# Child's prosthetic foot, 16 cm, left

**Who and why**
- A national rehabilitation service buys feet by tender for children learning to walk.
- It wants a passive SACH foot (solid ankle, cushion heel) that any clinic can fit.
- Evaluators and clinicians must see what carries the load. This version is therefore the display sample, open over its upper outer quarter.
- The closed foot for wear must use the same load-bearing parts.

**Volume**
- 2,000 feet a year, samples included.

**Size and mass**
- 160 mm long and at most 65 mm wide, shaped and coloured like a child's foot.
- For shoes with a 6 mm heel; the adapter's seat is level in that shoe.
- At most 46 mm from heel sole to adapter seat.
- At most 180 g, ready to fit.

**Loads and feel**
- Rated for 60 kg, including what the child carries: 590 N standing, 1.2 times that at every step, 2.5 times in a jump.
- Everyday wearers weigh 14 to 20 kg. At heel strike, 200 N must press the heel in by at least 4 mm.
- The toes bend up by at least 15 degrees at toe-off and spring back.
- The tender asks for strength evidence to ISO 10328, level P3.

**Leg adapter (existing)**
- Oval foot, 30 by 24 mm, with an M8 threaded hole 12 mm deep; at least 9 mm must be engaged. Tightened to 20 N m.
- Its two keys need a fore-and-aft keyway 19 mm long overall, 4 mm wide and 1.5 mm deep.

**Clinic use**
- Tool: a 6 mm hexagon key.
- Heel firmness can be changed between soft, medium and firm during a visit.
- Nothing may drop out of the foot before the adapter is fitted.

**Environment**
- Daily wear in a closed shoe, with sweat and damp.

The designer's answer:

## A 60 kg rating in a foot for 20 kg children

Strength follows the 590 N rating; feel follows the 200 N of an everyday heel strike. Toe-off is the hard case. The toes need length to bend, so the stiff part ends about 43 mm behind the tip of the big toe. Its nose then bears on the ground 76 mm ahead of the bolt axis:

- standing: 590 N x 0.076 m = 45 N m
- every step: 54 N m
- a jump: 112 N m

The foot has no motor, bearing or cable. A stiff keel sits in a foam body, and everything that moves in walking does so by flexing.

## The bolt sets the height

The adapter is threaded, so the bolt comes up from the sole. It must stay in the foot, yet lie below the seat while the adapter goes on. The stack at the heel is 0.5 mm under the seat, 32 mm of backed-out bolt, 8.3 mm of cushion under its head and 0.5 mm up from the sole: 41.3 mm.

An M8 x 25 screw would stand 0.5 mm above the seat, and a 20 mm one would engage only 7 mm. I make it 24 mm, which engages 11 mm.

## Choices that the loads decide

| Question | Option | At the brief's limits | Verdict |
|---|---|---|---|
| Keel | Plain nylon blade, 27 x 6.1 mm | 590 N x 45 mm / 167 mm³ = 159 MPa standing | Breaks; moist PA6-GF30 bears about 110 MPa once |
| | Solid nylon, about 14 mm deep in midfoot | Strong, but so thick that it sinks and voids in moulding | Rejected |
| | Blade over a ribbed belly | About 32 MPa standing, an estimate to be tested | Chosen |
| Clamp | Bolt head on nylon through a 24 mm washer | 12.5 kN / 397 mm² = 31 MPa, held for years | Nylon creeps and the clamp fades |
| | Steel insert from bolt head to adapter | The clamp runs through metal only | Chosen |
| Heel | Foam of the body itself | Firmness is fixed at the factory | Rejected |
| | Exchangeable cushion | Three grades fit one foot | Chosen |

The clamp is 20 N m / (0.2 x 8 mm) = 12.5 kN.

## A keel that is deep underneath

The blade is 4.4 mm thick and 27 mm wide, with a 1.7 mm ridge. At toe-off its underside is in tension, so the belly carries a flange along its lower edge, up to 34 mm wide. Two channels, cored from below, leave three ribs. The underside is nearly flat at the front, then sweeps up at 29 degrees to make room for the heel cushion. A rounded bead at the nose lets the foot roll over it.

From 32 MPa standing, the estimated peak scales to 38 MPa at a step and 80 MPa in a jump. The material bears about 45 MPa at every step and 110 MPa once.

## Holding steel in a 26 mm post

The insert is a spool, 17 mm high. Its flange measures 30 x 17.5 mm and its anchor plate 33 x 17.5 x 8.5 mm; the nylon neck lies between them. Both are oblong because the post is: 3 to 4 mm of nylon remains round them. The plate's ends resist the ankle's moment and its flanks the twist.

The insert stands 0.6 mm above the keel's lip, so the adapter seats on steel alone. With a 22 mm flange, 12.5 kN x 712 mm³ / 214 mm² = 42 N m would start to open that seat. A 20 kg child's step gives 18 N m, but the full rating gives 54 N m. The flange is therefore as long as the adapter's foot, which keeps the seat shut up to 12.5 kN x 1,725 mm³ / 354 mm² = 61 N m. That counts on a flange that stays flat, though it is 4.5 mm thick and reaches (30 - 16.5) / 2 = 6.75 mm past the waist. The rated step needs 12.5 kN x 54 / 61 = 11.1 kN of that clamp, which has to be measured at 20 N m. In a jump the bolt takes part of the load. Class 10.9 gives it reserve: the clamp uses 12.5 kN / 36.6 mm² = 342 MPa of about 830.

## Heel that squeezes, toes that spring

The cushion is a D-shaped wedge, 6.5 mm thick in front and 23 mm at the back, where the heel strikes. In 50 Shore A (E = 2.3 MPa), 590 N on the flat heel gives 590 / 1,100 mm² / 2.3 MPa x 16 mm, about 4 mm. On the heel's edge I expect 5 to 7 mm at 200 N. There is no hard stop: scaled straight up, a rated step of 708 N on that edge would take 18 to 25 mm of the 23 mm there. Rubber stiffens as it is squeezed, so the cushion's travel at 708 N and in a jump has to be worked out before release.

Under the nose lie 2 mm of rubberised canvas and 5 mm of foam. The belting is 34 mm wide against the nose's 28 mm, so it spreads the load. It runs 23 mm on under the inner toes as the tension ply that springs them back. The intended bend is 20 degrees.

## A window that leaves the structure alone

The opening has an upright wall 2 mm outside the centre line and a floor that climbs with the keel. A side block in the foam mould forms it; a plain block gives the closed foot. Keel, insert and belting stay the same. Foam remains in the keel's channels.

The opening shows only the keel's blade and post. Each sample therefore goes out with a second keel beside it, with insert and belting, sawn open lengthwise.

## Moulds for polymers, bar for steel

At 2,000 a year, moulds and a steel-rule die pay; the insert is cut from bar.

| Piece | Material | Process | What it asks of the shape |
|---|---|---|---|
| Foot body | Foam (urethane) | Foamed in a mould round keel and belting | Parting at the foot's widest line |
| Keel | PA6-GF30 | Injection moulded round the insert | Drafted channels; side slides |
| Mounting insert | Stainless steel 17-4PH | Turned, milled, aged, tumbled, passivated | Round blank, then milled oblongs |
| Toe belting | Fabric, three-ply rubberised canvas | Die cut | Flat outline, 3 mm corners |
| Heel insert | Rubber (urethane elastomer) | Moulded; one mould for three grades | Parting at the crest of its ring |
| Foot bolt | Bolt steel 23MnB4 | Cold headed, thread rolled, hardened, zinc plated | Standard M8 head, special length |

## From mould to clinic

1. Heat the insert to about 120 °C, load it on a pin whose key fits its keyway, and mould the keel round it.
2. Glue the belting under the keel. For each display sample, saw a second keel open lengthwise at this point.
3. Prime the keel and foam the body round both.
4. Put the bolt in from the sole, then press in the heel cushion, which keeps the bolt from falling out.
5. At the clinic, seat the adapter and tighten through the cushion's 8 mm hole.

To change firmness, the clinic pulls the cushion out by that hole. There is no glue.

## Check against the brief

| Target | Verdict |
|---|---|
| 160 mm long, at most 65 mm wide, a child's foot in shape and colour | Met: 160 and about 57 mm; five toes, skin-coloured foam |
| Seat at most 46 mm up, level at 6 mm heel | Met: 41.3 mm, square to the bolt |
| At most 180 g | To be weighed: 160 g planned for the closed foot, of which about 121 g is solid pieces; the window saves some 10 g of foam. A stronger keel has to fit in the 20 g left |
| 590 N, 1.2 and 2.5 times | Missed on paper in the keel at a step: load alone gives an estimated 32, 38 and 80 MPa, but moulding tension may lift the 38 to about 55, above the 45 it bears, so the keel has to be sized for both. Met on paper in the insert's waist: if it takes the whole moment, it sees 112 N m / 411 mm³ = 273 MPa in a jump. Annealed 303 bar yields at roughly 240 MPa, so the insert is 17-4PH stainless, aged to yield above 700 MPa, which costs more to cut. Missed so far in the insert's flange, whose thickness isn't worked out for a rated step or a jump |
| ISO 10328, P3 | Missed on paper: its 970 N cyclic load gives about 53 MPa and its 2,415 N ultimate load 131 MPa, both above the handbook values. The keel needs 131 / 110 = 1.19 times its section modulus at the peak, plus a margin for the estimate and for the tension that moulding leaves |
| Heel gives 4 mm at 200 N | To be tested: 5 to 7 mm expected |
| Toes bend 15 degrees and return | To be tested: the foam's density sets their stiffness |
| Adapter | Met: 11 mm engaged, keyway to size, 1.8 mm free at each side of its foot |
| Three grades, 6 mm key, nothing loose | Key: met; it measures 6.9 mm over its corners and passes the 8 mm hole. Bolt: its 13 mm head can't pass that hole, but the cushion's own hold, a 1 mm ring and a light press fit, has to be tested. Grades: missed so far; one shape takes all three, but only the medium, 50 Shore A, is specified so far; soft and firm have to be set by test, the firm at no more than 2.3 MPa x 5 / 4 = 2.9 MPa, so that 4 mm remain |
| Sweat and damp | To be tested: the key hole is open, and a zinc-plated bolt touches stainless steel; a plug for the hole and a bolt coating that lasts beside stainless steel have to be chosen first |
| Display opening shows what carries the load; same structure when closed | Met: the structure is the same; the opening shows the keel's blade and post, and the sawn keel beside it shows the belly, the belting and the insert |
| 2,000 a year | Not shown yet: 2,000 / 250 working days = 8 feet a day, plus spare cushions and the samples' second keels; each mould's cycle time has to be worked out against that |

Two weak spots deserve the first tests. Moulding shrinkage adds steady tension beside the anchor plate; with a rated step the peak may start near 55 MPa, above the 45 MPa allowance, until the nylon relaxes. The adapter's seat opens in a jump (112 N m against 61) and under the P3 cyclic load, 970 N x 0.076 m = 74 N m. Neither may stay in a child's foot. The insert goes into its mould hot to lower the tension, but what is left has to be measured and the keel sized for it. The adapter's foot is too short for a longer seat, so the flange's thickness and the bolt's load in a jump and under the P3 load have to be worked out. A flange that bends could open the seat at a rated step too, so its stiffness has to be worked out for that as well. The P3 claim has to wait for the cyclic and ultimate tests.

The model that follows doesn't have the stronger keel yet, nor a flange and bolt proved for these loads, and it shows the foot without the sawn keel. I hold back its release until these are settled, the cushion's travel is worked out, its soft and firm grades are set, and the key hole's plug and the bolt's coating are chosen and tested.

design.py (build123d, millimetres) builds the pieces and their assembly, and ends with product, the parts list, where each made piece names the folder of its shop programs. Its other words: bodies: what moves as one, the first standing still; joins: how the copies of a body hold; joints: a tree, each at 0 in the pose drawn; stops: copies that meet at the end of a range; rocks: how it rocks; order: each copy with the way it comes from, and how far; show: about six seconds of the product at work; flexes: a piece that bends as the hinge; hosted: borne by the machine named in part_of; part_of: the larger machine; carries: the load of its use; yearly: how many are made in a year; spec: the ratings, loads, sizes and flows of such a product.

FILE: design.py
"""Pediatric SACH foot, 16 cm, left, as a display sample with the upper outer quarter of its foam left open.

A passive foot, with no drive, bearing, cable or board: a solid ankle, a cushion heel and toes that bend.
Foot frame: Z is the bolt's axis, the toes point to -X, the big toe lies at +Y, and the ball of the sole is at z = 0.
"""

import math
from bisect import bisect
from functools import cache

from build123d import *


# Stance
HEEL_RISE = 6
CLEARANCE = 41.3  # heel sole to mounting face
MOUNT_Z = HEEL_RISE + CLEARANCE
BALL_X, HEEL_X = -70, 24  # where the bare foot touches the floor
LEAN = math.degrees(math.atan2(HEEL_RISE, HEEL_X - BALL_X))
DRAFT = 1
TAPER = math.tan(math.radians(DRAFT))

# Motion, all of it elastic
TOE_BREAK_X, TOE_BEND = -82, 20  # just ahead of the keel's nose
HEEL_SQUEEZE = 3.5  # degrees about the toe break: 7 mm at the heel
SIDE_ROLL, ROLL_RADIUS = 3, 150

# Loads. Moist PA6-GF30 bears about 45 MPa at every step and 110 MPa once.
RATED_LOAD = 590  # N: a child of 60 kg with what it carries, standing
WALKING, JUMPING = 1.2, 2.5  # times that load

# Skin: an instep, an ankle and five toes, blended into one another
INSTEP_ROWS = [  # x, outer y, inner y, sole z, top z, crest y, z of the widest line, fullness under that line
    (-112, -11, 23, 2.5, 12, 11, 6, 3),
    (-100, -22, 26, 1.3, 16.5, 10, 6, 3),
    (-88, -27, 27.5, 0.4, 21.5, 7.5, 7, 3.2),
    (-76, -28, 28.5, 0, 27, 4.5, 8, 3.6),
    (-62, -26.5, 26.5, 0.6, 34, 1, 9.5, 3.6),
    (-46, -25.5, 23.5, 2.5, 43, 0, 11.5, 3.3),
    (-30, -24.5, 21, 4.8, 51, 0, 14, 3.2),
    (-12, -22, 19.5, HEEL_RISE, 51, 0, 15.5, 3.5),
    (10, -18.5, 18.5, HEEL_RISE, 46, 0, 15, 4.5),
    (40, -16, 16, HEEL_RISE, 42, 0, 15, 4.5),
]
INSTEP_FULL = 2.2  # 2 is an ellipse, more is squarer
FRONT_DOME, HEEL_DOME = (-96, -110), (8, 38)  # from x, to x
ANKLE_ROWS = [  # z, front x, back x, half width
    (14, -10, 18, 6),
    (24, -18, 27, 12.5),
    (34, -24, 30.5, 16),
    (43, -28, 32.2, 17),
    (52, -29, 32.2, 17),
    (62, -27, 32, 16.5),
]
ANKLE_FULL = (2.5, 2)  # in front of the bolt and behind it
FAN_X = 10  # the toes fan out from this point of the heel
TOES = [  # bearing, reach, half width, underside z, top z, rise of the top in degrees
    (7.2, 133, 8, 2.8, 15.5, 19),
    (2, 131.5, 6, 2, 14, 20),
    (-1.9, 126.5, 5, 1.6, 12.5, 20),
    (-6.6, 120, 4.6, 0.9, 10.5, 17),
    (-11.9, 111.5, 5.5, 0.8, 10, 14),
]
TOE_LENGTH, TOE_FULL, TOE_WIDEST = 31, 2.5, 0.45
CLEFT_BLEND, TOE_BLEND, ANKLE_BLEND = 0.8, 3, 5
MIDFOOT_X = -55  # neither the ankle nor the toes reach past this
SKIN_TOP, SKIN_START = 60, 4  # the loft runs from a small ring under the heel to above the rim
RIBS, RIB_CROWDING, POINTS_BELOW, POINTS_ABOVE = 160, 0.15, 16, 28
NAILS = [(0, 4.5, 13.5, 7.5, 8), (1, 3.5, 11.5, 6.5, 6.5)]  # toe, centre behind its tip, centre z, length, width
NAIL_DEPTH, NAIL_SLOPE, NAIL_FULL = 0.6, 35, 2.6

# Ankle rim and recess
RIM_Z, RIM_SLOPE = 56.3, 1
RECESS = (-23, 24.5, 13.8)  # front x, back x, half width
RECESS_Z = MOUNT_Z - 1.2
LEDGE_X, LEDGE_Z, LEDGE_LIP, LEDGE_WIDTH = 21.5, 52, 1.5, 9  # step in the back of the recess

OPENING_Y, OPENING_OUTER_Y, OPENING_CORNER = -2, -40, 2.5
OPENING_ROWS = [  # x, floor z at the wall, floor z at the outer side
    (-128, 7.2, 4.5),
    (-108, 7.4, 4.4),
    (-96, 8.3, 5.4),
    (-85, 9.4, 8.4),
    (-76, 10.6, 10.2),
    (-60, 14, 13),
    (-45, 17.5, 15.4),
    (-30, 21.2, 18.7),
    (-15, 25, 23),
    (0, 29.7, 27.2),
    (15, 34, 31),
    (28, 35.7, 33.2),
    (42, 35.7, 33.2),
]

# Keel
KEEL_TOP_Z, LIP_EDGE = MOUNT_Z - 0.6, 0.8  # the insert stands proud of the rounded lip, so that the adapter seats on steel
BLADE_Z, BLADE_SLOPE = 29, 13.5  # middle plane of the blade, at the bolt
BLADE_LENGTH, BLADE_TAIL, BLADE_WIDTH, BLADE_THICK, BLADE_EDGE = 78, 21.5, 27, 4.4, 1.6
RIDGE_FOOT, RIDGE_TOP, RIDGE_HIGH, RIDGE_EDGE = 18, 12, 1.7, 4
BEAD_HIGH, BEAD_LONG, BEAD_RISE = 7.4, 5.5, 0.3  # the rise is that of its centre over the blade's
BEAD_ROWS = [(3, 1), (8, 0.96), (11.3, 0.84), (13.2, 0.62), (14, 0.35)]  # y, share of its full section
POST_ROWS = [  # front x, front z, back x, back z, half width, fullness in front; the ramp sweeps out along the ridge
    (-58, 17.2, 18.5, 31.8, 12.2, 2.6),
    (-50, 20.2, 20.3, 33.4, 12.4, 2.5),
    (-43, 22.9, 21.6, 35, 12.6, 2.4),
    (-37.5, 25.4, 22.3, 36.5, 12.6, 2.3),
    (-33.5, 28.5, 22.5, 38, 12.6, 2.2),
    (-30, 31.7, 22.1, 39.5, 12.6, 2.2),
    (-26, 34.9, 20.8, 41, 12.6, 2.3),
    (-21.3, 38.2, 19.8, 42.5, 12.6, 2.5),
    (-19.2, 42.3, 19.2, 43.8, 12.7, 2.2),
    (-19.4, 45, 19, 45.4, 12.9, 2.2),
    (-19, 48, 18.8, 48, 13, 2.2),
]
POST_BACK_FULL = 2.2  # at most
BUMPS, BUMP_Y = [(-15, 1.5), (-10.5, 1.8), (0.5, 2.4)], 11.7  # place along the blade, radius
BELLY_Z, BELLY_SLOPE = 7, 1.8  # the belly under the blade takes the tension of toe-off: its underside at the nose
RUN_OUT_Z, RUN_OUT_SLOPE, RUN_OUT_R = 18.2, 29, 62  # its underside at the bolt, and the sweep between the two
BELLY_FRONT_X, BELLY_TAIL, BELLY_WIDTH, BELLY_EDGE = -77.5, 20.3, 25.5, 1
CHORD_ROWS = [  # a flange widens its underside and fades out at both ends: x, middle z, half width
    (-74, 8.8, 11.8),
    (-68, 8.9, 12.9),
    (-60, 9.2, 15),
    (-52, 9.6, 16.5),
    (-44, 10, 17),
    (-35, 10.5, 16.4),
    (-26, 11.2, 15.6),
    (-18, 12.6, 14.8),
    (-10, 15.2, 14),
    (-2, 19, 13.2),
    (4, 22.2, 11.5),
]
CHORD_THICK, CHORD_FULL = 5.5, 4
CHANNEL_ROWS = [  # two channels core it from below and leave three ribs: x, inner y, outer y, roof z inside and outside
    (-74, 2.2, 7.4, 12.5, 11.3),
    (-66, 2.7, 7.2, 14.2, 13.2),
    (-45, 2.7, 7.2, 19.2, 18.2),
    (-38, 2.5, 7.2, 21.5, 20),
    (-31, 2, 7.3, 26.8, 23.5),
    (-24, 1.7, 7.5, 32.5, 28.5),
    (-19.3, 1.7, 7.5, 35, 33),
    (-17.4, 1.7, 8, 27.5, 29.5),
    (-12, 1.7, 8.3, 27.5, 27.5),
    (-10, 2.3, 8.4, 27.5, 27.5),
    (-8.6, 4.3, 8.1, 27.5, 27.5),
]
CHANNEL_DRAFT, CHANNEL_CORNER = 0.6, 1
GATE_X = 22  # small flat on the bulge at the back of the post
HEAD_ROOM, HEAD_ROOM_FULL = (-7, 11.5, 7.8), (4, 2)  # the bolt head's way through the belly: front x, back x, half width

# Mounting insert: a spool. The bolt's head draws its anchor plate up, and the keel's neck lies between plate and flange.
FLANGE_LENGTH = 30  # as long as the adapter's foot, which keeps the seat shut at a rated step if the flange stays flat
INSERT_WIDTH = 17.5  # over the flats of flange and plate: both are oblong like the post, which keeps an even wall round them
FLANGE_D, FLANGE_THICK, FLANGE_EDGE = 30.5, 4.5, 1.2  # as turned, before its oblong is milled
WAIST_D, WAIST_CORNER, INSERT_LENGTH, BOLT_GRIP = 16.5, 1.5, 17, 13
ANCHOR_D, ANCHOR_THICK, ANCHOR_EDGE = 33, 8.5, 2  # takes the ankle's moment on its rounded ends
ANCHOR_LENGTH, ANCHOR_NOSE_R = 34, 6.5  # the outline to which it is milled tapers to both ends; its flanks take the twist
FLAT_X, ANCHOR_NOSE_X = 2.25, ANCHOR_LENGTH / 2 - ANCHOR_NOSE_R  # where the plate's flats end, and the centre of each nose
ANCHOR_TAPER = math.degrees(math.asin((INSERT_WIDTH / 2 - ANCHOR_NOSE_R) / (ANCHOR_NOSE_X - FLAT_X)))
BORE_D, BORE_CHAMFER = 8.4, 0.5  # ISO 273 close clearance for M8
COUNTERBORE_D = 14
KEYWAY_LENGTH, KEYWAY_WIDTH, KEYWAY_DEPTH = 19, 4, 1.5  # along the foot; keeps the adapter from turning
SEAT_Z = MOUNT_Z - BOLT_GRIP

# Toe belting: wider than the nose, whose load it spreads, and the tension ply of the toes, which bend above it
BELT_THICK, BELT_WIDTH, BELT_LAP, BELT_CORNER = 2, 34, 24, 3  # the lap lies under the keel
BELT_TOE, BELT_OUTER = 23, 4  # length ahead of the nose: the tongue under the inner toes, and the outer edge
TONGUE_Y, TONGUE_ROOT = -1, 8  # the tongue's outer side, and where that begins

# Heel insert: a D-shaped wedge from the sole up to the keel, and back to where the heel strikes
HEEL_FRONT_X, HEEL_ROUND_X, HEEL_CORNER = -9.5, 8, 3  # the flat front, and where the round back begins
HEEL_ROWS = [(5, 34, 14.2), (20, 32.8, 13.8), (26, 30.5, 13.2), (29.5, 26, 12)]  # z, back x, half width
HEEL_BOTTOM, HEEL_EDGE, HEEL_GRIP = HEEL_RISE + 0.5, 2, 0.3
HEEL_GAP = 0.3  # under the keel, so that the ring goes home
RING_Z, RING_HIGH, RING_WIDTH = 11, 1, 3.5  # catches in a groove of the pocket
KEY_HOLE_D, HEAD_NEST_D = 8, 14.5  # the hole passes a 6 mm hexagon key, but not the bolt's head
HEEL_PIN_LENGTH = 16  # each step of the core pin that forms them

# Foot bolt
BOLT_D, BOLT_PITCH, BOLT_LENGTH, BOLT_HEAD_D, BOLT_HEAD_HIGH, BOLT_KEY, BOLT_SOCKET = 8, 1.25, 24, 13, 8, 6, 4.4  # ISO 4762 M8
BOLT_PLAIN, BOLT_CHAMFER, BOLT_FILLET = 4, 0.8, 0.4  # the plain length lies under the head
BOLT_TRAVEL = 11.5  # backed out, its tip lies just under the mounting face
BOLT_REST_Z = SEAT_Z - BOLT_TRAVEL - BOLT_HEAD_HIGH


def sloped(origin, degrees):
    """The plane through origin that climbs toward the heel."""
    return Plane(Location(origin, (0, -degrees, 0)))


BLADE = sloped((0, 0, BLADE_Z), BLADE_SLOPE)
NOSE = Plane(BLADE.from_local_coords((-BLADE_LENGTH, 0, 0)), x_dir=(0, 1, 0), z_dir=BLADE.x_dir)
BELT_SEAT = sloped((NOSE.origin.X, 0, BELLY_Z), BELLY_SLOPE)
BELT_OUTLINE = [(-BELT_OUTER, -BELT_WIDTH / 2), (BELT_LAP, -BELT_WIDTH / 2), (BELT_LAP, BELT_WIDTH / 2), (-BELT_TOE, BELT_WIDTH / 2),
                (-BELT_TOE, TONGUE_Y), (-TONGUE_ROOT, TONGUE_Y), (-BELT_OUTER, TONGUE_Y + BELT_OUTER - TONGUE_ROOT)]
RUN_OUT = sloped((0, 0, RUN_OUT_Z), RUN_OUT_SLOPE)
BELT_PLACE = BELT_SEAT.offset(-BELT_THICK).location
RIM = sloped((0, 0, RIM_Z), -RIM_SLOPE)


def height(plane, x):
    """The z of a sloped plane at x."""
    return plane.origin.Z + (x - plane.origin.X) * plane.x_dir.Z / plane.x_dir.X


def row_at(rows, station):
    """The row at any station, on a smooth curve through the given rows."""
    k = min(max(bisect(rows, (station,)) - 1, 0), len(rows) - 2)
    before, a, b, after = rows[max(k - 1, 0)], rows[k], rows[k + 1], rows[min(k + 2, len(rows) - 1)]
    step = b[0] - a[0]
    t = min(max((station - a[0]) / step, 0), 1)
    share = t * t * (3 - 2 * t)
    lead, trail = t * (1 - t) ** 2 * step / (b[0] - before[0]), t * t * (t - 1) * step / (after[0] - a[0])
    return [p + (q - p) * share + (q - o) * lead + (r - p) * trail for o, p, q, r in zip(before, a, b, after)][1:]


def oval(full, *spans):
    """0 on a unit oval of that fullness, negative inside it."""
    return sum(abs(span) ** full for span in spans) ** (1 / full) - 1


def blend(a, b, size):
    """The union of two forms, with a fillet of about that size between them."""
    return min(a, b) - size * max(1 - abs(a - b) / size / 1.5, 0) ** 3 / 4


def egg(front, back, half, full=(2, 2)):
    """A closed outline from front to back along X, widest at x = 0."""
    points = []
    for k in range(24):
        c, s = math.cos(k * math.tau / 24), math.sin(k * math.tau / 24)
        reach = 1 / (1 + oval(full[c > 0], c, s))
        points.append((abs(back if c > 0 else front) * c * reach, half * s * reach))
    return Face(Wire([Edge.make_spline([Vector(p) for p in points], periodic=True, parameters=list(range(25)))]))


def off_instep(x, y, z):
    """How far a point lies outside the instep, sole and heel."""
    outer, inner, sole, top, crest, widest, full_below = row_at(INSTEP_ROWS, x)
    half, middle = (inner - outer) / 2, (inner + outer) / 2
    up = (z - widest) / (top - widest if z > widest else widest - sole)
    middle += (crest - middle) * min(max(up, 0), 1.2) ** 2
    dome = max(0, *((x - start) / (end - start) for start, end in (FRONT_DOME, HEEL_DOME)))
    plan = 1 + oval(INSTEP_FULL, dome, (y - middle) / half)
    return oval(INSTEP_FULL if z > widest else full_below, plan, up) * (top - sole) / 2.5


def off_ankle(x, y, z):
    """How far a point lies outside the ankle's collar, whose foot fades into the heel."""
    front, back, half = row_at(ANKLE_ROWS, z)
    fade = max(ANKLE_ROWS[1][0] - z, 0) / (ANKLE_ROWS[1][0] - ANKLE_ROWS[0][0])
    return oval(ANKLE_FULL[1 if x > 0 else 0], x / (back if x > 0 else front), y / half, fade) * ANKLE_ROWS[-1][3]


def off_toe(toe, x, y, z):
    """How far a point lies outside a toe: a round tip, a rising top and a tail that fades into the instep."""
    bearing, reach, half, under, top, rise = toe
    c, s = math.cos(math.radians(bearing)), math.sin(math.radians(bearing))
    behind, across = reach - (FAN_X - x) * c - y * s, (FAN_X - x) * s - y * c
    widest = under + TOE_WIDEST * (top - under)
    top += (min(max(behind, 0), TOE_LENGTH) - half) * math.tan(math.radians(rise))
    along = max(1 - behind / half, 1.2 * (behind / TOE_LENGTH - 0.5), 0)
    return oval(TOE_FULL, along, across / half, (z - widest) / (top - widest if z > widest else widest - under)) * half


def off_skin(x, y, z):
    if x > MIDFOOT_X:
        return blend(off_instep(x, y, z), off_ankle(x, y, z), ANKLE_BLEND)
    toes = off_toe(TOES[0], x, y, z)
    for toe in TOES[1:]:
        toes = blend(toes, off_toe(toe, x, y, z), CLEFT_BLEND)
    return blend(off_instep(x, y, z), toes, TOE_BLEND)


def crossing(gap, a, b):
    """Where gap passes through 0 between a and b."""
    at_a, at_b = gap(a), gap(b)
    for _ in range(12):
        c = (a * at_b - b * at_a) / (at_b - at_a)
        if abs(at_c := gap(c)) < 1e-4:
            break
        a, at_a = (b, at_b) if at_c * at_b < 0 else (a, at_a / 2)
        b, at_b = c, at_c
    return c


def rib(bearing):
    """The skin's upright section at a bearing from the heel: along the sole, round the edge and up to the ankle."""
    def place(r, z):
        return FAN_X - r * math.cos(bearing), r * math.sin(bearing), z

    def widest(r):
        return r, row_at(INSTEP_ROWS, place(r, 0)[0])[5]

    def trace(heading, count, to_go):
        path = [(0, *edge)]
        while to_go(*path[-1][1:]) > 0:
            k, r, z = path[-1]
            heading = crossing(lambda a: off_skin(*place(r + math.cos(a), z + math.sin(a))), heading - 1.6, heading + 1.6)
            path.append((k + 1, r + math.cos(heading), z + math.sin(heading)))
        length = crossing(lambda k: to_go(*row_at(path, k)), len(path) - 2, len(path) - 1)
        return [place(*row_at(path, length * k / count * (1 + 3 * k / count) / 4)) for k in range(count + 1)]

    inside = next(r for r in range(round(TOES[0][1]) + 5, 0, -1) if off_skin(*place(*widest(r))) < 0)
    edge = widest(crossing(lambda r: off_skin(*place(*widest(r))), inside, inside + 1))
    below = trace(-math.pi / 2, POINTS_BELOW, lambda r, z: r - SKIN_START)
    above = trace(math.pi / 2, POINTS_ABOVE, lambda r, z: SKIN_TOP - z)
    points = [(*below[-1][:2], HEEL_RISE), *below[-2:0:-1], *above[:-1], (*above[-1][:2], SKIN_TOP)]
    return Edge.make_spline([Vector(p) for p in points], parameters=list(range(len(points))))


@cache
def skin():
    """The whole foot as one loft through ribs, which start at the back of the heel and crowd toward the toes."""
    bearings = [2 * math.atan(RIB_CROWDING * math.tan(math.pi * (0.5 - k / RIBS))) for k in range(RIBS + 1)]
    sides = Shell.make_loft([Wire([rib(bearing)]) for bearing in bearings])
    rings = sides.edges().sort_by(Axis.Z)
    return Solid(Shell([*sides.faces(), Face(Wire([rings[0]])), Face(Wire([rings[-1]]))]))


def nail_bed(toe, behind, z, length, width):
    """The shallow bed of a nail, as deep all over."""
    bearing, reach = TOES[toe][:2]
    nail = Plane(Location((FAN_X, 0, z), (0, 0, -bearing)) * Location((behind - reach, 0, 0), (0, -NAIL_SLOPE, 0)))
    with BuildPart() as bed:
        extrude(nail * egg(-length / 2, length / 2, width / 2, (NAIL_FULL, NAIL_FULL)), amount=width / 2, both=True)
        add(Pos(nail.z_dir * -NAIL_DEPTH) * skin(), mode=Mode.SUBTRACT)
    return bed.part


@cache
def opening():
    """The quarter that the display sample leaves open: an upright wall, and a floor that climbs with the keel."""
    first, last, top = OPENING_ROWS[0][0], OPENING_ROWS[-1][0], SKIN_TOP + 5
    with BuildPart() as quarter:
        for x in range(first, last + 1, 10):
            at_wall, outside = row_at(OPENING_ROWS, x)
            with BuildSketch(Plane.YZ.offset(x)) as section:
                Polygon((OPENING_Y, at_wall), (OPENING_Y, top), (OPENING_OUTER_Y, top), (OPENING_OUTER_Y, outside), align=None)
                fillet(section.vertices().group_by(Axis.X)[-1].sort_by(Axis.Y)[0], OPENING_CORNER)
        loft()
    return quarter.part


@cache
def ankle_recess():
    front, back, half = RECESS
    flare = (SKIN_TOP - RECESS_Z) * TAPER
    with BuildPart() as recess:
        loft([Pos(0, 0, RECESS_Z) * egg(front, back, half, ANKLE_FULL), Pos(0, 0, SKIN_TOP) * egg(front - flare, back + flare, half + flare, ANKLE_FULL)])
        with BuildSketch(Plane.XZ):
            beyond = back + 1
            Polygon((beyond, LEDGE_Z), (LEDGE_X, LEDGE_Z), (LEDGE_X, LEDGE_Z - LEDGE_LIP), (beyond, LEDGE_Z - LEDGE_LIP - beyond + LEDGE_X), align=None)
        extrude(amount=LEDGE_WIDTH / 2, both=True, mode=Mode.SUBTRACT)
    return recess.part


def d_outline(front, round_from, length, half):
    """Straight sides from a flat front, and a back of half an ellipse."""
    with BuildSketch() as outline:
        with BuildLine():
            Polyline((round_from, half), (front, half), (front, -half), (round_from, -half))
            EllipticalCenterArc((round_from, 0), length, half, start_angle=-90, arc_size=180)
        make_face()
    return outline.face()


def heel_wedge(grip=0, gap=0):
    """The heel insert's pocket in the sole; with grip and gap, the insert's outer form."""
    (z0, back0, half0), (z1, back1, half1) = HEEL_ROWS[:2]
    ring = [(RING_Z - RING_WIDTH / 2, 0), (RING_Z, RING_HIGH), (RING_Z + RING_WIDTH / 2, 0)]
    rows = [(z, back0 + (back1 - back0) * (z - z0) / (z1 - z0), half0 + (half1 - half0) * (z - z0) / (z1 - z0), more) for z, more in ring]
    with BuildPart() as wedge:
        sections = []
        for z, back, half, more in sorted(rows + [(*row, 0) for row in HEEL_ROWS]):
            more += grip
            outline = d_outline(HEEL_FRONT_X - more + (z - RING_Z) * TAPER, HEEL_ROUND_X, back + more - HEEL_ROUND_X, half + more)
            sections.append(Pos(0, 0, z) * outline.fillet_2d(HEEL_CORNER + more, outline.vertices().group_by(Axis.X)[0]))
        loft(sections, ruled=True)
        add(Pos(0, 0, -gap) * over_underside(), mode=Mode.SUBTRACT)
    return wedge.part


@cache
def channels(more=0):
    """What the mould cores out from below, larger all round by more. The channels end round, a wall's width short of the head room."""
    mouth, taper = BELLY_Z - 1, math.tan(math.radians(CHANNEL_DRAFT))
    peak = max(CHANNEL_ROWS, key=lambda row: row[3])[0]
    with BuildPart() as cores:
        sections = []
        for x, inner, outer, roof_inside, roof_outside in CHANNEL_ROWS:
            inner, outer, inward = inner - more, outer + more, 1 if x < peak else -1
            corners = [(inner, mouth, 1), (outer, mouth, -1), (outer, roof_outside + more, -1), (inner, roof_inside + more, 1)]
            section = Face(Wire.make_polygon([(x + inward * ((z - mouth) * taper - more), y + way * (z - mouth) * taper, z) for y, z, way in corners]))
            sections.append(section.fillet_2d(CHANNEL_CORNER, section.vertices().sort_by(Axis.Z)[2:]))
        loft(sections, ruled=True)
        mirror(about=Plane.XZ)
    return cores.part


def over_underside():
    """The room above the belly's underside: flat where the belting lies on it, then sweeping up past the bore to the tail."""
    front, back = BELLY_FRONT_X - 1, HEEL_DOME[1] + 1
    knee = crossing(lambda x: height(RUN_OUT, x) - height(BELT_SEAT, x), front, back)
    with BuildPart() as room:
        with BuildSketch(Plane.XZ) as side:
            Polygon((front, height(BELT_SEAT, front)), (knee, height(BELT_SEAT, knee)), (back, height(RUN_OUT, back)), (back, MOUNT_Z), (front, MOUNT_Z), align=None)
            fillet(side.vertices().sort_by_distance((knee, 0))[0], RUN_OUT_R)
        extrude(amount=2 * BLADE_WIDTH, both=True)
    return room.part


def belly():
    """The body under the blade, and the flange that widens it where it is most strained."""
    with BuildPart() as body:
        loft([Pos(0, 0, z) * d_outline(BELLY_FRONT_X, 0, BELLY_TAIL + (z - RUN_OUT_Z) * TAPER, BELLY_WIDTH / 2 + (z - RUN_OUT_Z) * TAPER) for z in (0, MOUNT_Z)], ruled=True)
        add(over_underside(), mode=Mode.INTERSECT)
        under = [f for f in body.faces() if f.normal_at().Z < -0.5]
        fillet([e for f in under for e in f.edges() if sum(e in other.edges() for other in under) == 1], BELLY_EDGE)
        loft([Location((x, 0, z), (0, 90, 0)) * egg(-CHORD_THICK / 2, CHORD_THICK / 2, half, (CHORD_FULL, CHORD_FULL)) for x, z, half in CHORD_ROWS])
        add(over_underside(), mode=Mode.INTERSECT)
        split(bisect_by=BLADE, keep=Keep.BOTTOM)
    return body.part


def nose_bead():
    """The rounded cross bead that the foot rolls over."""
    with BuildPart() as bead:
        for y, share in sorted((side * y, share) for y, share in BEAD_ROWS for side in (-1, 1)):
            with BuildSketch(Plane.XZ.offset(y)):
                add(egg(-share * BEAD_LONG / 2, share * BEAD_LONG / 2, share * BEAD_HIGH / 2))
        loft()
    return bead.part


@cache
def keel_outside():
    """The keel's outer form, solid."""
    with BuildPart() as keel:
        # blade
        with BuildSketch(BLADE):
            add(d_outline(-BLADE_LENGTH, 0, BLADE_TAIL, BLADE_WIDTH / 2))
        extrude(amount=BLADE_THICK / 2, both=True)
        nose = keel.faces().sort_by(Axis.X)[0]
        fillet([e for f in keel.faces().filter_by(BLADE) for e in f.edges() if e not in nose.edges()], BLADE_EDGE)
        # middle ridge
        with BuildSketch(NOSE) as ridge:
            foot, top = BLADE_THICK / 2, BLADE_THICK / 2 + RIDGE_HIGH
            Polygon((-RIDGE_FOOT / 2, 0), (RIDGE_FOOT / 2, 0), (RIDGE_FOOT / 2, foot), (RIDGE_TOP / 2, top), (-RIDGE_TOP / 2, top), (-RIDGE_FOOT / 2, foot), align=None)
            fillet(ridge.vertices().group_by(Axis.Y)[-1], RIDGE_EDGE)
        extrude(amount=BLADE_LENGTH)
        # post with its ramp, neck and lip
        sections = []
        for front_x, front_z, back_x, back_z, half, full in POST_ROWS:
            slope = math.atan2(back_z - front_z, back_x - front_x)
            plane = sloped((0, 0, back_z - back_x * math.tan(slope)), math.degrees(slope))
            sections.append(plane * egg(front_x / math.cos(slope), back_x / math.cos(slope), half, (full, min(full, POST_BACK_FULL))))
        loft(sections)
        split(bisect_by=Plane.XY.offset(KEEL_TOP_Z), keep=Keep.BOTTOM)
        fillet(keel.faces().filter_by(Plane.XY).sort_by(Axis.Z)[-1].edges(), LIP_EDGE)
        split(bisect_by=Plane.YZ.offset(GATE_X), keep=Keep.BOTTOM)
        # cross bead at the nose
        add(Pos(NOSE.origin + (0, 0, BEAD_RISE)) * nose_bead())
        # bumps that key the foam
        for along, radius in BUMPS:
            with Locations(*[BLADE.location * Location((along, side * BUMP_Y, BLADE_THICK / 2 + radius / 8), (-side * 45, 0, 0)) for side in (-1, 1)]):
                Sphere(radius)
        # belly under the blade
        add(belly())
    return keel.part


@cache
def keel_form():
    """The keel as the foam meets it: cored, but without its bores."""
    with BuildPart() as keel:
        add(keel_outside())
        add(channels(), mode=Mode.SUBTRACT)
    return keel.part


def head_room():
    """The oval bore under the insert in which the bolt's head rises."""
    front, back, half = HEAD_ROOM
    top = MOUNT_Z - INSERT_LENGTH
    flare = (top - HEEL_BOTTOM) * TAPER / 2
    with BuildPart() as bore:
        loft([Pos(0, 0, HEEL_BOTTOM) * egg(front - flare, back + flare, half + flare, HEAD_ROOM_FULL), Pos(0, 0, top) * egg(front, back, half, HEAD_ROOM_FULL)])
    return bore.part


def anchor_outline():
    """The anchor plate from above: short flats, and flanks that taper to a round nose at each end."""
    with BuildSketch() as outline:
        with BuildLine():
            shoulder = CenterArc((FLAT_X, 0), INSERT_WIDTH / 2, 90, -ANCHOR_TAPER)
            nose = CenterArc((ANCHOR_NOSE_X, 0), ANCHOR_NOSE_R, 0, 90 - ANCHOR_TAPER)
            Line((0, INSERT_WIDTH / 2), shoulder @ 0)
            Line(shoulder @ 1, nose @ 1)
            mirror(about=Plane.XZ)
            mirror(about=Plane.YZ)
        make_face()
    return outline.face()


def insert_blank():
    """The insert's outside, with its top face at z = 0."""
    flange, waist, anchor, anchor_top = FLANGE_D / 2, WAIST_D / 2, ANCHOR_D / 2, ANCHOR_THICK - INSERT_LENGTH
    with BuildPart() as blank:
        with BuildSketch(Plane.XZ) as profile:
            Polygon((0, 0), (0, -INSERT_LENGTH), (anchor, -INSERT_LENGTH), (anchor, anchor_top), (waist, anchor_top),
                    (waist, -FLANGE_THICK), (flange, -FLANGE_THICK), (flange, 0), align=None)
            fillet([v for v in profile.vertices() if v.X == waist], WAIST_CORNER)
            fillet([v for v in profile.vertices() if v.X == anchor], ANCHOR_EDGE)
            fillet([v for v in profile.vertices() if v.X == flange and v.Y < 0], FLANGE_EDGE)
        revolve(axis=Axis.Z)
        with BuildSketch(Plane.XY.offset(-INSERT_LENGTH)):
            Circle(ANCHOR_LENGTH)
            add(anchor_outline(), mode=Mode.SUBTRACT)
        extrude(amount=ANCHOR_THICK + WAIST_CORNER, mode=Mode.SUBTRACT)
        with BuildSketch():
            Circle(FLANGE_D)
            SlotOverall(FLANGE_LENGTH, INSERT_WIDTH, mode=Mode.SUBTRACT)
        extrude(amount=-FLANGE_THICK - WAIST_CORNER, mode=Mode.SUBTRACT)
    return blank.part


def make_mounting_insert():
    with BuildPart() as insert:
        add(insert_blank())
        with Locations(Location((0, 0, -INSERT_LENGTH), (180, 0, 0))):
            CounterBoreHole(BORE_D / 2, COUNTERBORE_D / 2, INSERT_LENGTH - BOLT_GRIP)
        chamfer([e for e in insert.edges().filter_by(GeomType.CIRCLE) if abs(e.radius - BORE_D / 2) < 0.01], BORE_CHAMFER)
        with BuildSketch():
            SlotOverall(KEYWAY_LENGTH, KEYWAY_WIDTH)
        extrude(amount=-KEYWAY_DEPTH, mode=Mode.SUBTRACT)
    return insert.part


def make_keel():
    with BuildPart() as keel:
        add(keel_form())
        add(Pos(0, 0, MOUNT_Z) * insert_blank(), mode=Mode.SUBTRACT)
        add(head_room(), mode=Mode.SUBTRACT)
    return keel.part


def make_toe_belting():
    """A flat strip, with x = 0 under the keel's nose."""
    with BuildPart() as belting:
        with BuildSketch() as blank:
            Polygon(*BELT_OUTLINE, align=None)
            fillet(blank.vertices(), BELT_CORNER)
        extrude(amount=BELT_THICK)
    return belting.part


def make_foot_bolt():
    """Socket head screw to ISO 4762 in a length of its own; the face under its head is at z = 0."""
    shank, head = BOLT_D / 2, BOLT_HEAD_D / 2
    with BuildPart() as bolt:
        with BuildSketch(Plane.XZ) as profile:
            Polygon((0, BOLT_HEAD_HIGH), (0, -BOLT_LENGTH), (shank, -BOLT_LENGTH), (shank, 0), (head, 0), (head, BOLT_HEAD_HIGH), align=None)
            chamfer([v for v in profile.vertices() if v.X > 0 and v.Y in (-BOLT_LENGTH, BOLT_HEAD_HIGH)], BOLT_CHAMFER)
            fillet([v for v in profile.vertices() if v.Y == 0], BOLT_FILLET)
        revolve(axis=Axis.Z)
        with BuildSketch(Plane.XY.offset(BOLT_HEAD_HIGH)):
            RegularPolygon(BOLT_KEY / 2, 6, major_radius=False)
        extrude(amount=-BOLT_SOCKET, mode=Mode.SUBTRACT)
    return bolt.part


def heel_cushion():
    """The heel insert without its holes. It goes in narrow end first; the wrong way round, its high back meets the keel and stands out."""
    with BuildPart() as cushion:
        add(heel_wedge(HEEL_GRIP, HEEL_GAP))
        split(bisect_by=Plane.XY.offset(HEEL_BOTTOM), keep=Keep.TOP)
        fillet(cushion.faces().sort_by(Axis.Z)[0].edges(), HEEL_EDGE)
    return cushion.part


def make_heel_insert():
    with BuildPart() as insert:
        add(heel_cushion())
        with BuildSketch(Plane.XY.offset(BOLT_REST_Z)):
            Circle(HEAD_NEST_D / 2)
        extrude(amount=HEEL_PIN_LENGTH, taper=-DRAFT, mode=Mode.SUBTRACT)
        with BuildSketch(Plane.XY.offset(HEEL_RISE)):
            Circle(KEY_HOLE_D / 2)
        extrude(amount=HEEL_PIN_LENGTH, taper=-DRAFT, mode=Mode.SUBTRACT)
    return insert.part


@cache
def foot_outside():
    """The closed foot with its nails, up to the rim."""
    with BuildPart() as foot:
        add(skin())
        add([nail_bed(*nail) for nail in NAILS], mode=Mode.SUBTRACT)
        split(bisect_by=RIM, keep=Keep.BOTTOM)
    return foot.part


def make_foot_body():
    with BuildPart() as outside_keel:  # the foam stays in the keel's channels
        add(opening())
        add(channels(more=1), mode=Mode.SUBTRACT)
    with BuildPart() as body:
        add(foot_outside())
        add([ankle_recess(), heel_wedge()], mode=Mode.SUBTRACT)
        add(outside_keel.part, mode=Mode.SUBTRACT)
        add(keel_form(), mode=Mode.SUBTRACT)
        add(BELT_PLACE * make_toe_belting(), mode=Mode.SUBTRACT)
    return body.part


# Without a shoe the foot leans back onto its heel.
STANCE = Pos(0, 0, BALL_X * math.sin(math.radians(LEAN))) * Rot(0, LEAN, 0)


def standing(x, y, z):
    """A point of the foot frame, as the foot stands."""
    return list((STANCE * Pos(x, y, z)).position)


BOLT_AXIS = list(Plane(STANCE).z_dir)
FROM_SOLE = list(-Plane(STANCE).z_dir)
BOLT_TURN = 360 * BOLT_TRAVEL / BOLT_PITCH

if __name__ == "__main__":
    assembly = Compound(children=[
        STANCE * make_foot_body(),  # Foot body-1
        STANCE * make_keel(),  # Keel-1
        STANCE * Pos(0, 0, MOUNT_Z) * make_mounting_insert(),  # Mounting insert-1
        STANCE * BELT_PLACE * make_toe_belting(),  # Toe belting-1
        STANCE * make_heel_insert(),  # Heel insert-1
        STANCE * Location((0, 0, SEAT_Z - BOLT_TRAVEL), (180, 0, 0)) * make_foot_bolt(),  # Foot bolt-1
    ])

product = {
    "name": "Pediatric SACH foot, 16 cm, left",
    "yearly": 2000,
    "part_of": "child's leg prosthesis",
    "pieces": {
        "Foot body": {"folder": "foot_body", "material": "foam", "finish": "#e9bd8c plastic"},
        "Keel": {"folder": "keel", "material": "PA6-GF30", "finish": "black plastic"},
        "Mounting insert": {"folder": "mounting_insert", "material": "stainless steel 17-4PH", "finish": "stainless steel"},
        "Toe belting": {"folder": "toe_belting", "material": "fabric", "finish": "#6b5d4c rubber"},  # three plies of rubberised canvas
        # 200 N on the heel's edge squeeze the insert by 5 to 7 mm, and 590 N on the flat heel by about 4.
        "Heel insert": {"folder": "heel_insert", "material": "rubber", "finish": "#d9ab7a plastic"},
        "Foot bolt": {"folder": "foot_bolt", "material": "bolt steel 23MnB4", "finish": "zinc steel",
                      "threads": [{"male": True, "d": BOLT_D, "pitch": BOLT_PITCH, "from": [0, 0, -BOLT_PLAIN], "to": [0, 0, -BOLT_LENGTH]}]},
    },
    "bodies": {  # the toes stay on the floor, and the foam behind the toe break goes with the keel; so do belting and heel insert
        "toes": ["Foot body-1"],
        "keel": ["Keel-1", "Mounting insert-1", "Toe belting-1", "Heel insert-1"],
        "bolt": ["Foot bolt-1"],
    },
    "joins": [
        ["Keel-1", "Mounting insert-1", "overmould"],
        ["Toe belting-1", "Keel-1", "glue"],  # until the foam shuts it in
        ["Foot body-1", "Keel-1", "overmould"],
        ["Foot body-1", "Toe belting-1", "overmould"],
        ["Heel insert-1", "Foot body-1", "press"],  # no glue: it is pulled out by its key hole for a softer or firmer one
    ],
    "joints": [
        # The ankle is solid. The heel's squeeze (backward) and the toes' bend (forward) are one hinge at the toe break
        {"name": "heel and toe", "type": "hinge", "on": "toes", "moves": "keel", "at": standing(TOE_BREAK_X, 0, BELLY_Z - BELT_THICK), "axis": [0, -1, 0],
         "range": [-HEEL_SQUEEZE, TOE_BEND], "flexes": "Foot body-1"},
        # The bolt screws 11 mm into the leg's adapter, with 20 N m. Without an adapter it lies loose in its bore
        {"name": "foot bolt", "type": "screw", "on": "keel", "moves": "bolt", "at": standing(0, 0, SEAT_Z), "axis": BOLT_AXIS,
         "pitch": BOLT_PITCH, "range": [0, BOLT_TURN], "hosted": True},
    ],
    "stops": [
        {"joint": "foot bolt", "at": 0, "between": ["Foot bolt-1", "Heel insert-1"]},
        {"joint": "foot bolt", "at": BOLT_TURN, "between": ["Foot bolt-1", "Mounting insert-1"]},
    ],
    "rocks": {"axis": [1, 0, 0], "centre": [0, 0, ROLL_RADIUS], "range": [-SIDE_ROLL, SIDE_ROLL]},  # the foam gives more on one side
    "order": [
        {"put": ["Mounting insert-1"]},
        {"put": ["Keel-1"], "from": FROM_SOLE, "travel": 30},  # moulded round the insert
        {"put": ["Toe belting-1"], "from": FROM_SOLE, "travel": 30},
        {"put": ["Foot body-1"], "from": FROM_SOLE, "travel": 60},  # foamed round the keel
        {"put": ["Foot bolt-1"], "from": FROM_SOLE, "travel": 50},
        {"put": ["Heel insert-1"], "from": FROM_SOLE, "travel": 30},
    ],
    "show": [
        {"move": {"foot bolt": BOLT_TURN}, "seconds": 1.2},
        {"move": {"heel and toe": -HEEL_SQUEEZE}, "seconds": 0.7},
        {"move": {"heel and toe": 0}, "seconds": 0.5},
        {"move": {"rock": SIDE_ROLL}, "seconds": 0.4},
        {"move": {"rock": -SIDE_ROLL}, "seconds": 0.6},
        {"move": {"rock": 0}, "seconds": 0.3},
        {"move": {"heel and toe": TOE_BEND}, "seconds": 1.4},
        {"move": {"heel and toe": 0}, "seconds": 0.9},
    ],
    "carries": [{"on": ["Mounting insert-1"], "newtons": RATED_LOAD}],
    "spec": {"grams": 160,
             "size": [160, None, None], "mates": [["Foot bolt-1", "M8"]],
             "loads": [{"on": "Mounting insert-1", "newtons": gait * RATED_LOAD, "way": FROM_SOLE} for gait in (WALKING, JUMPING)]},
}
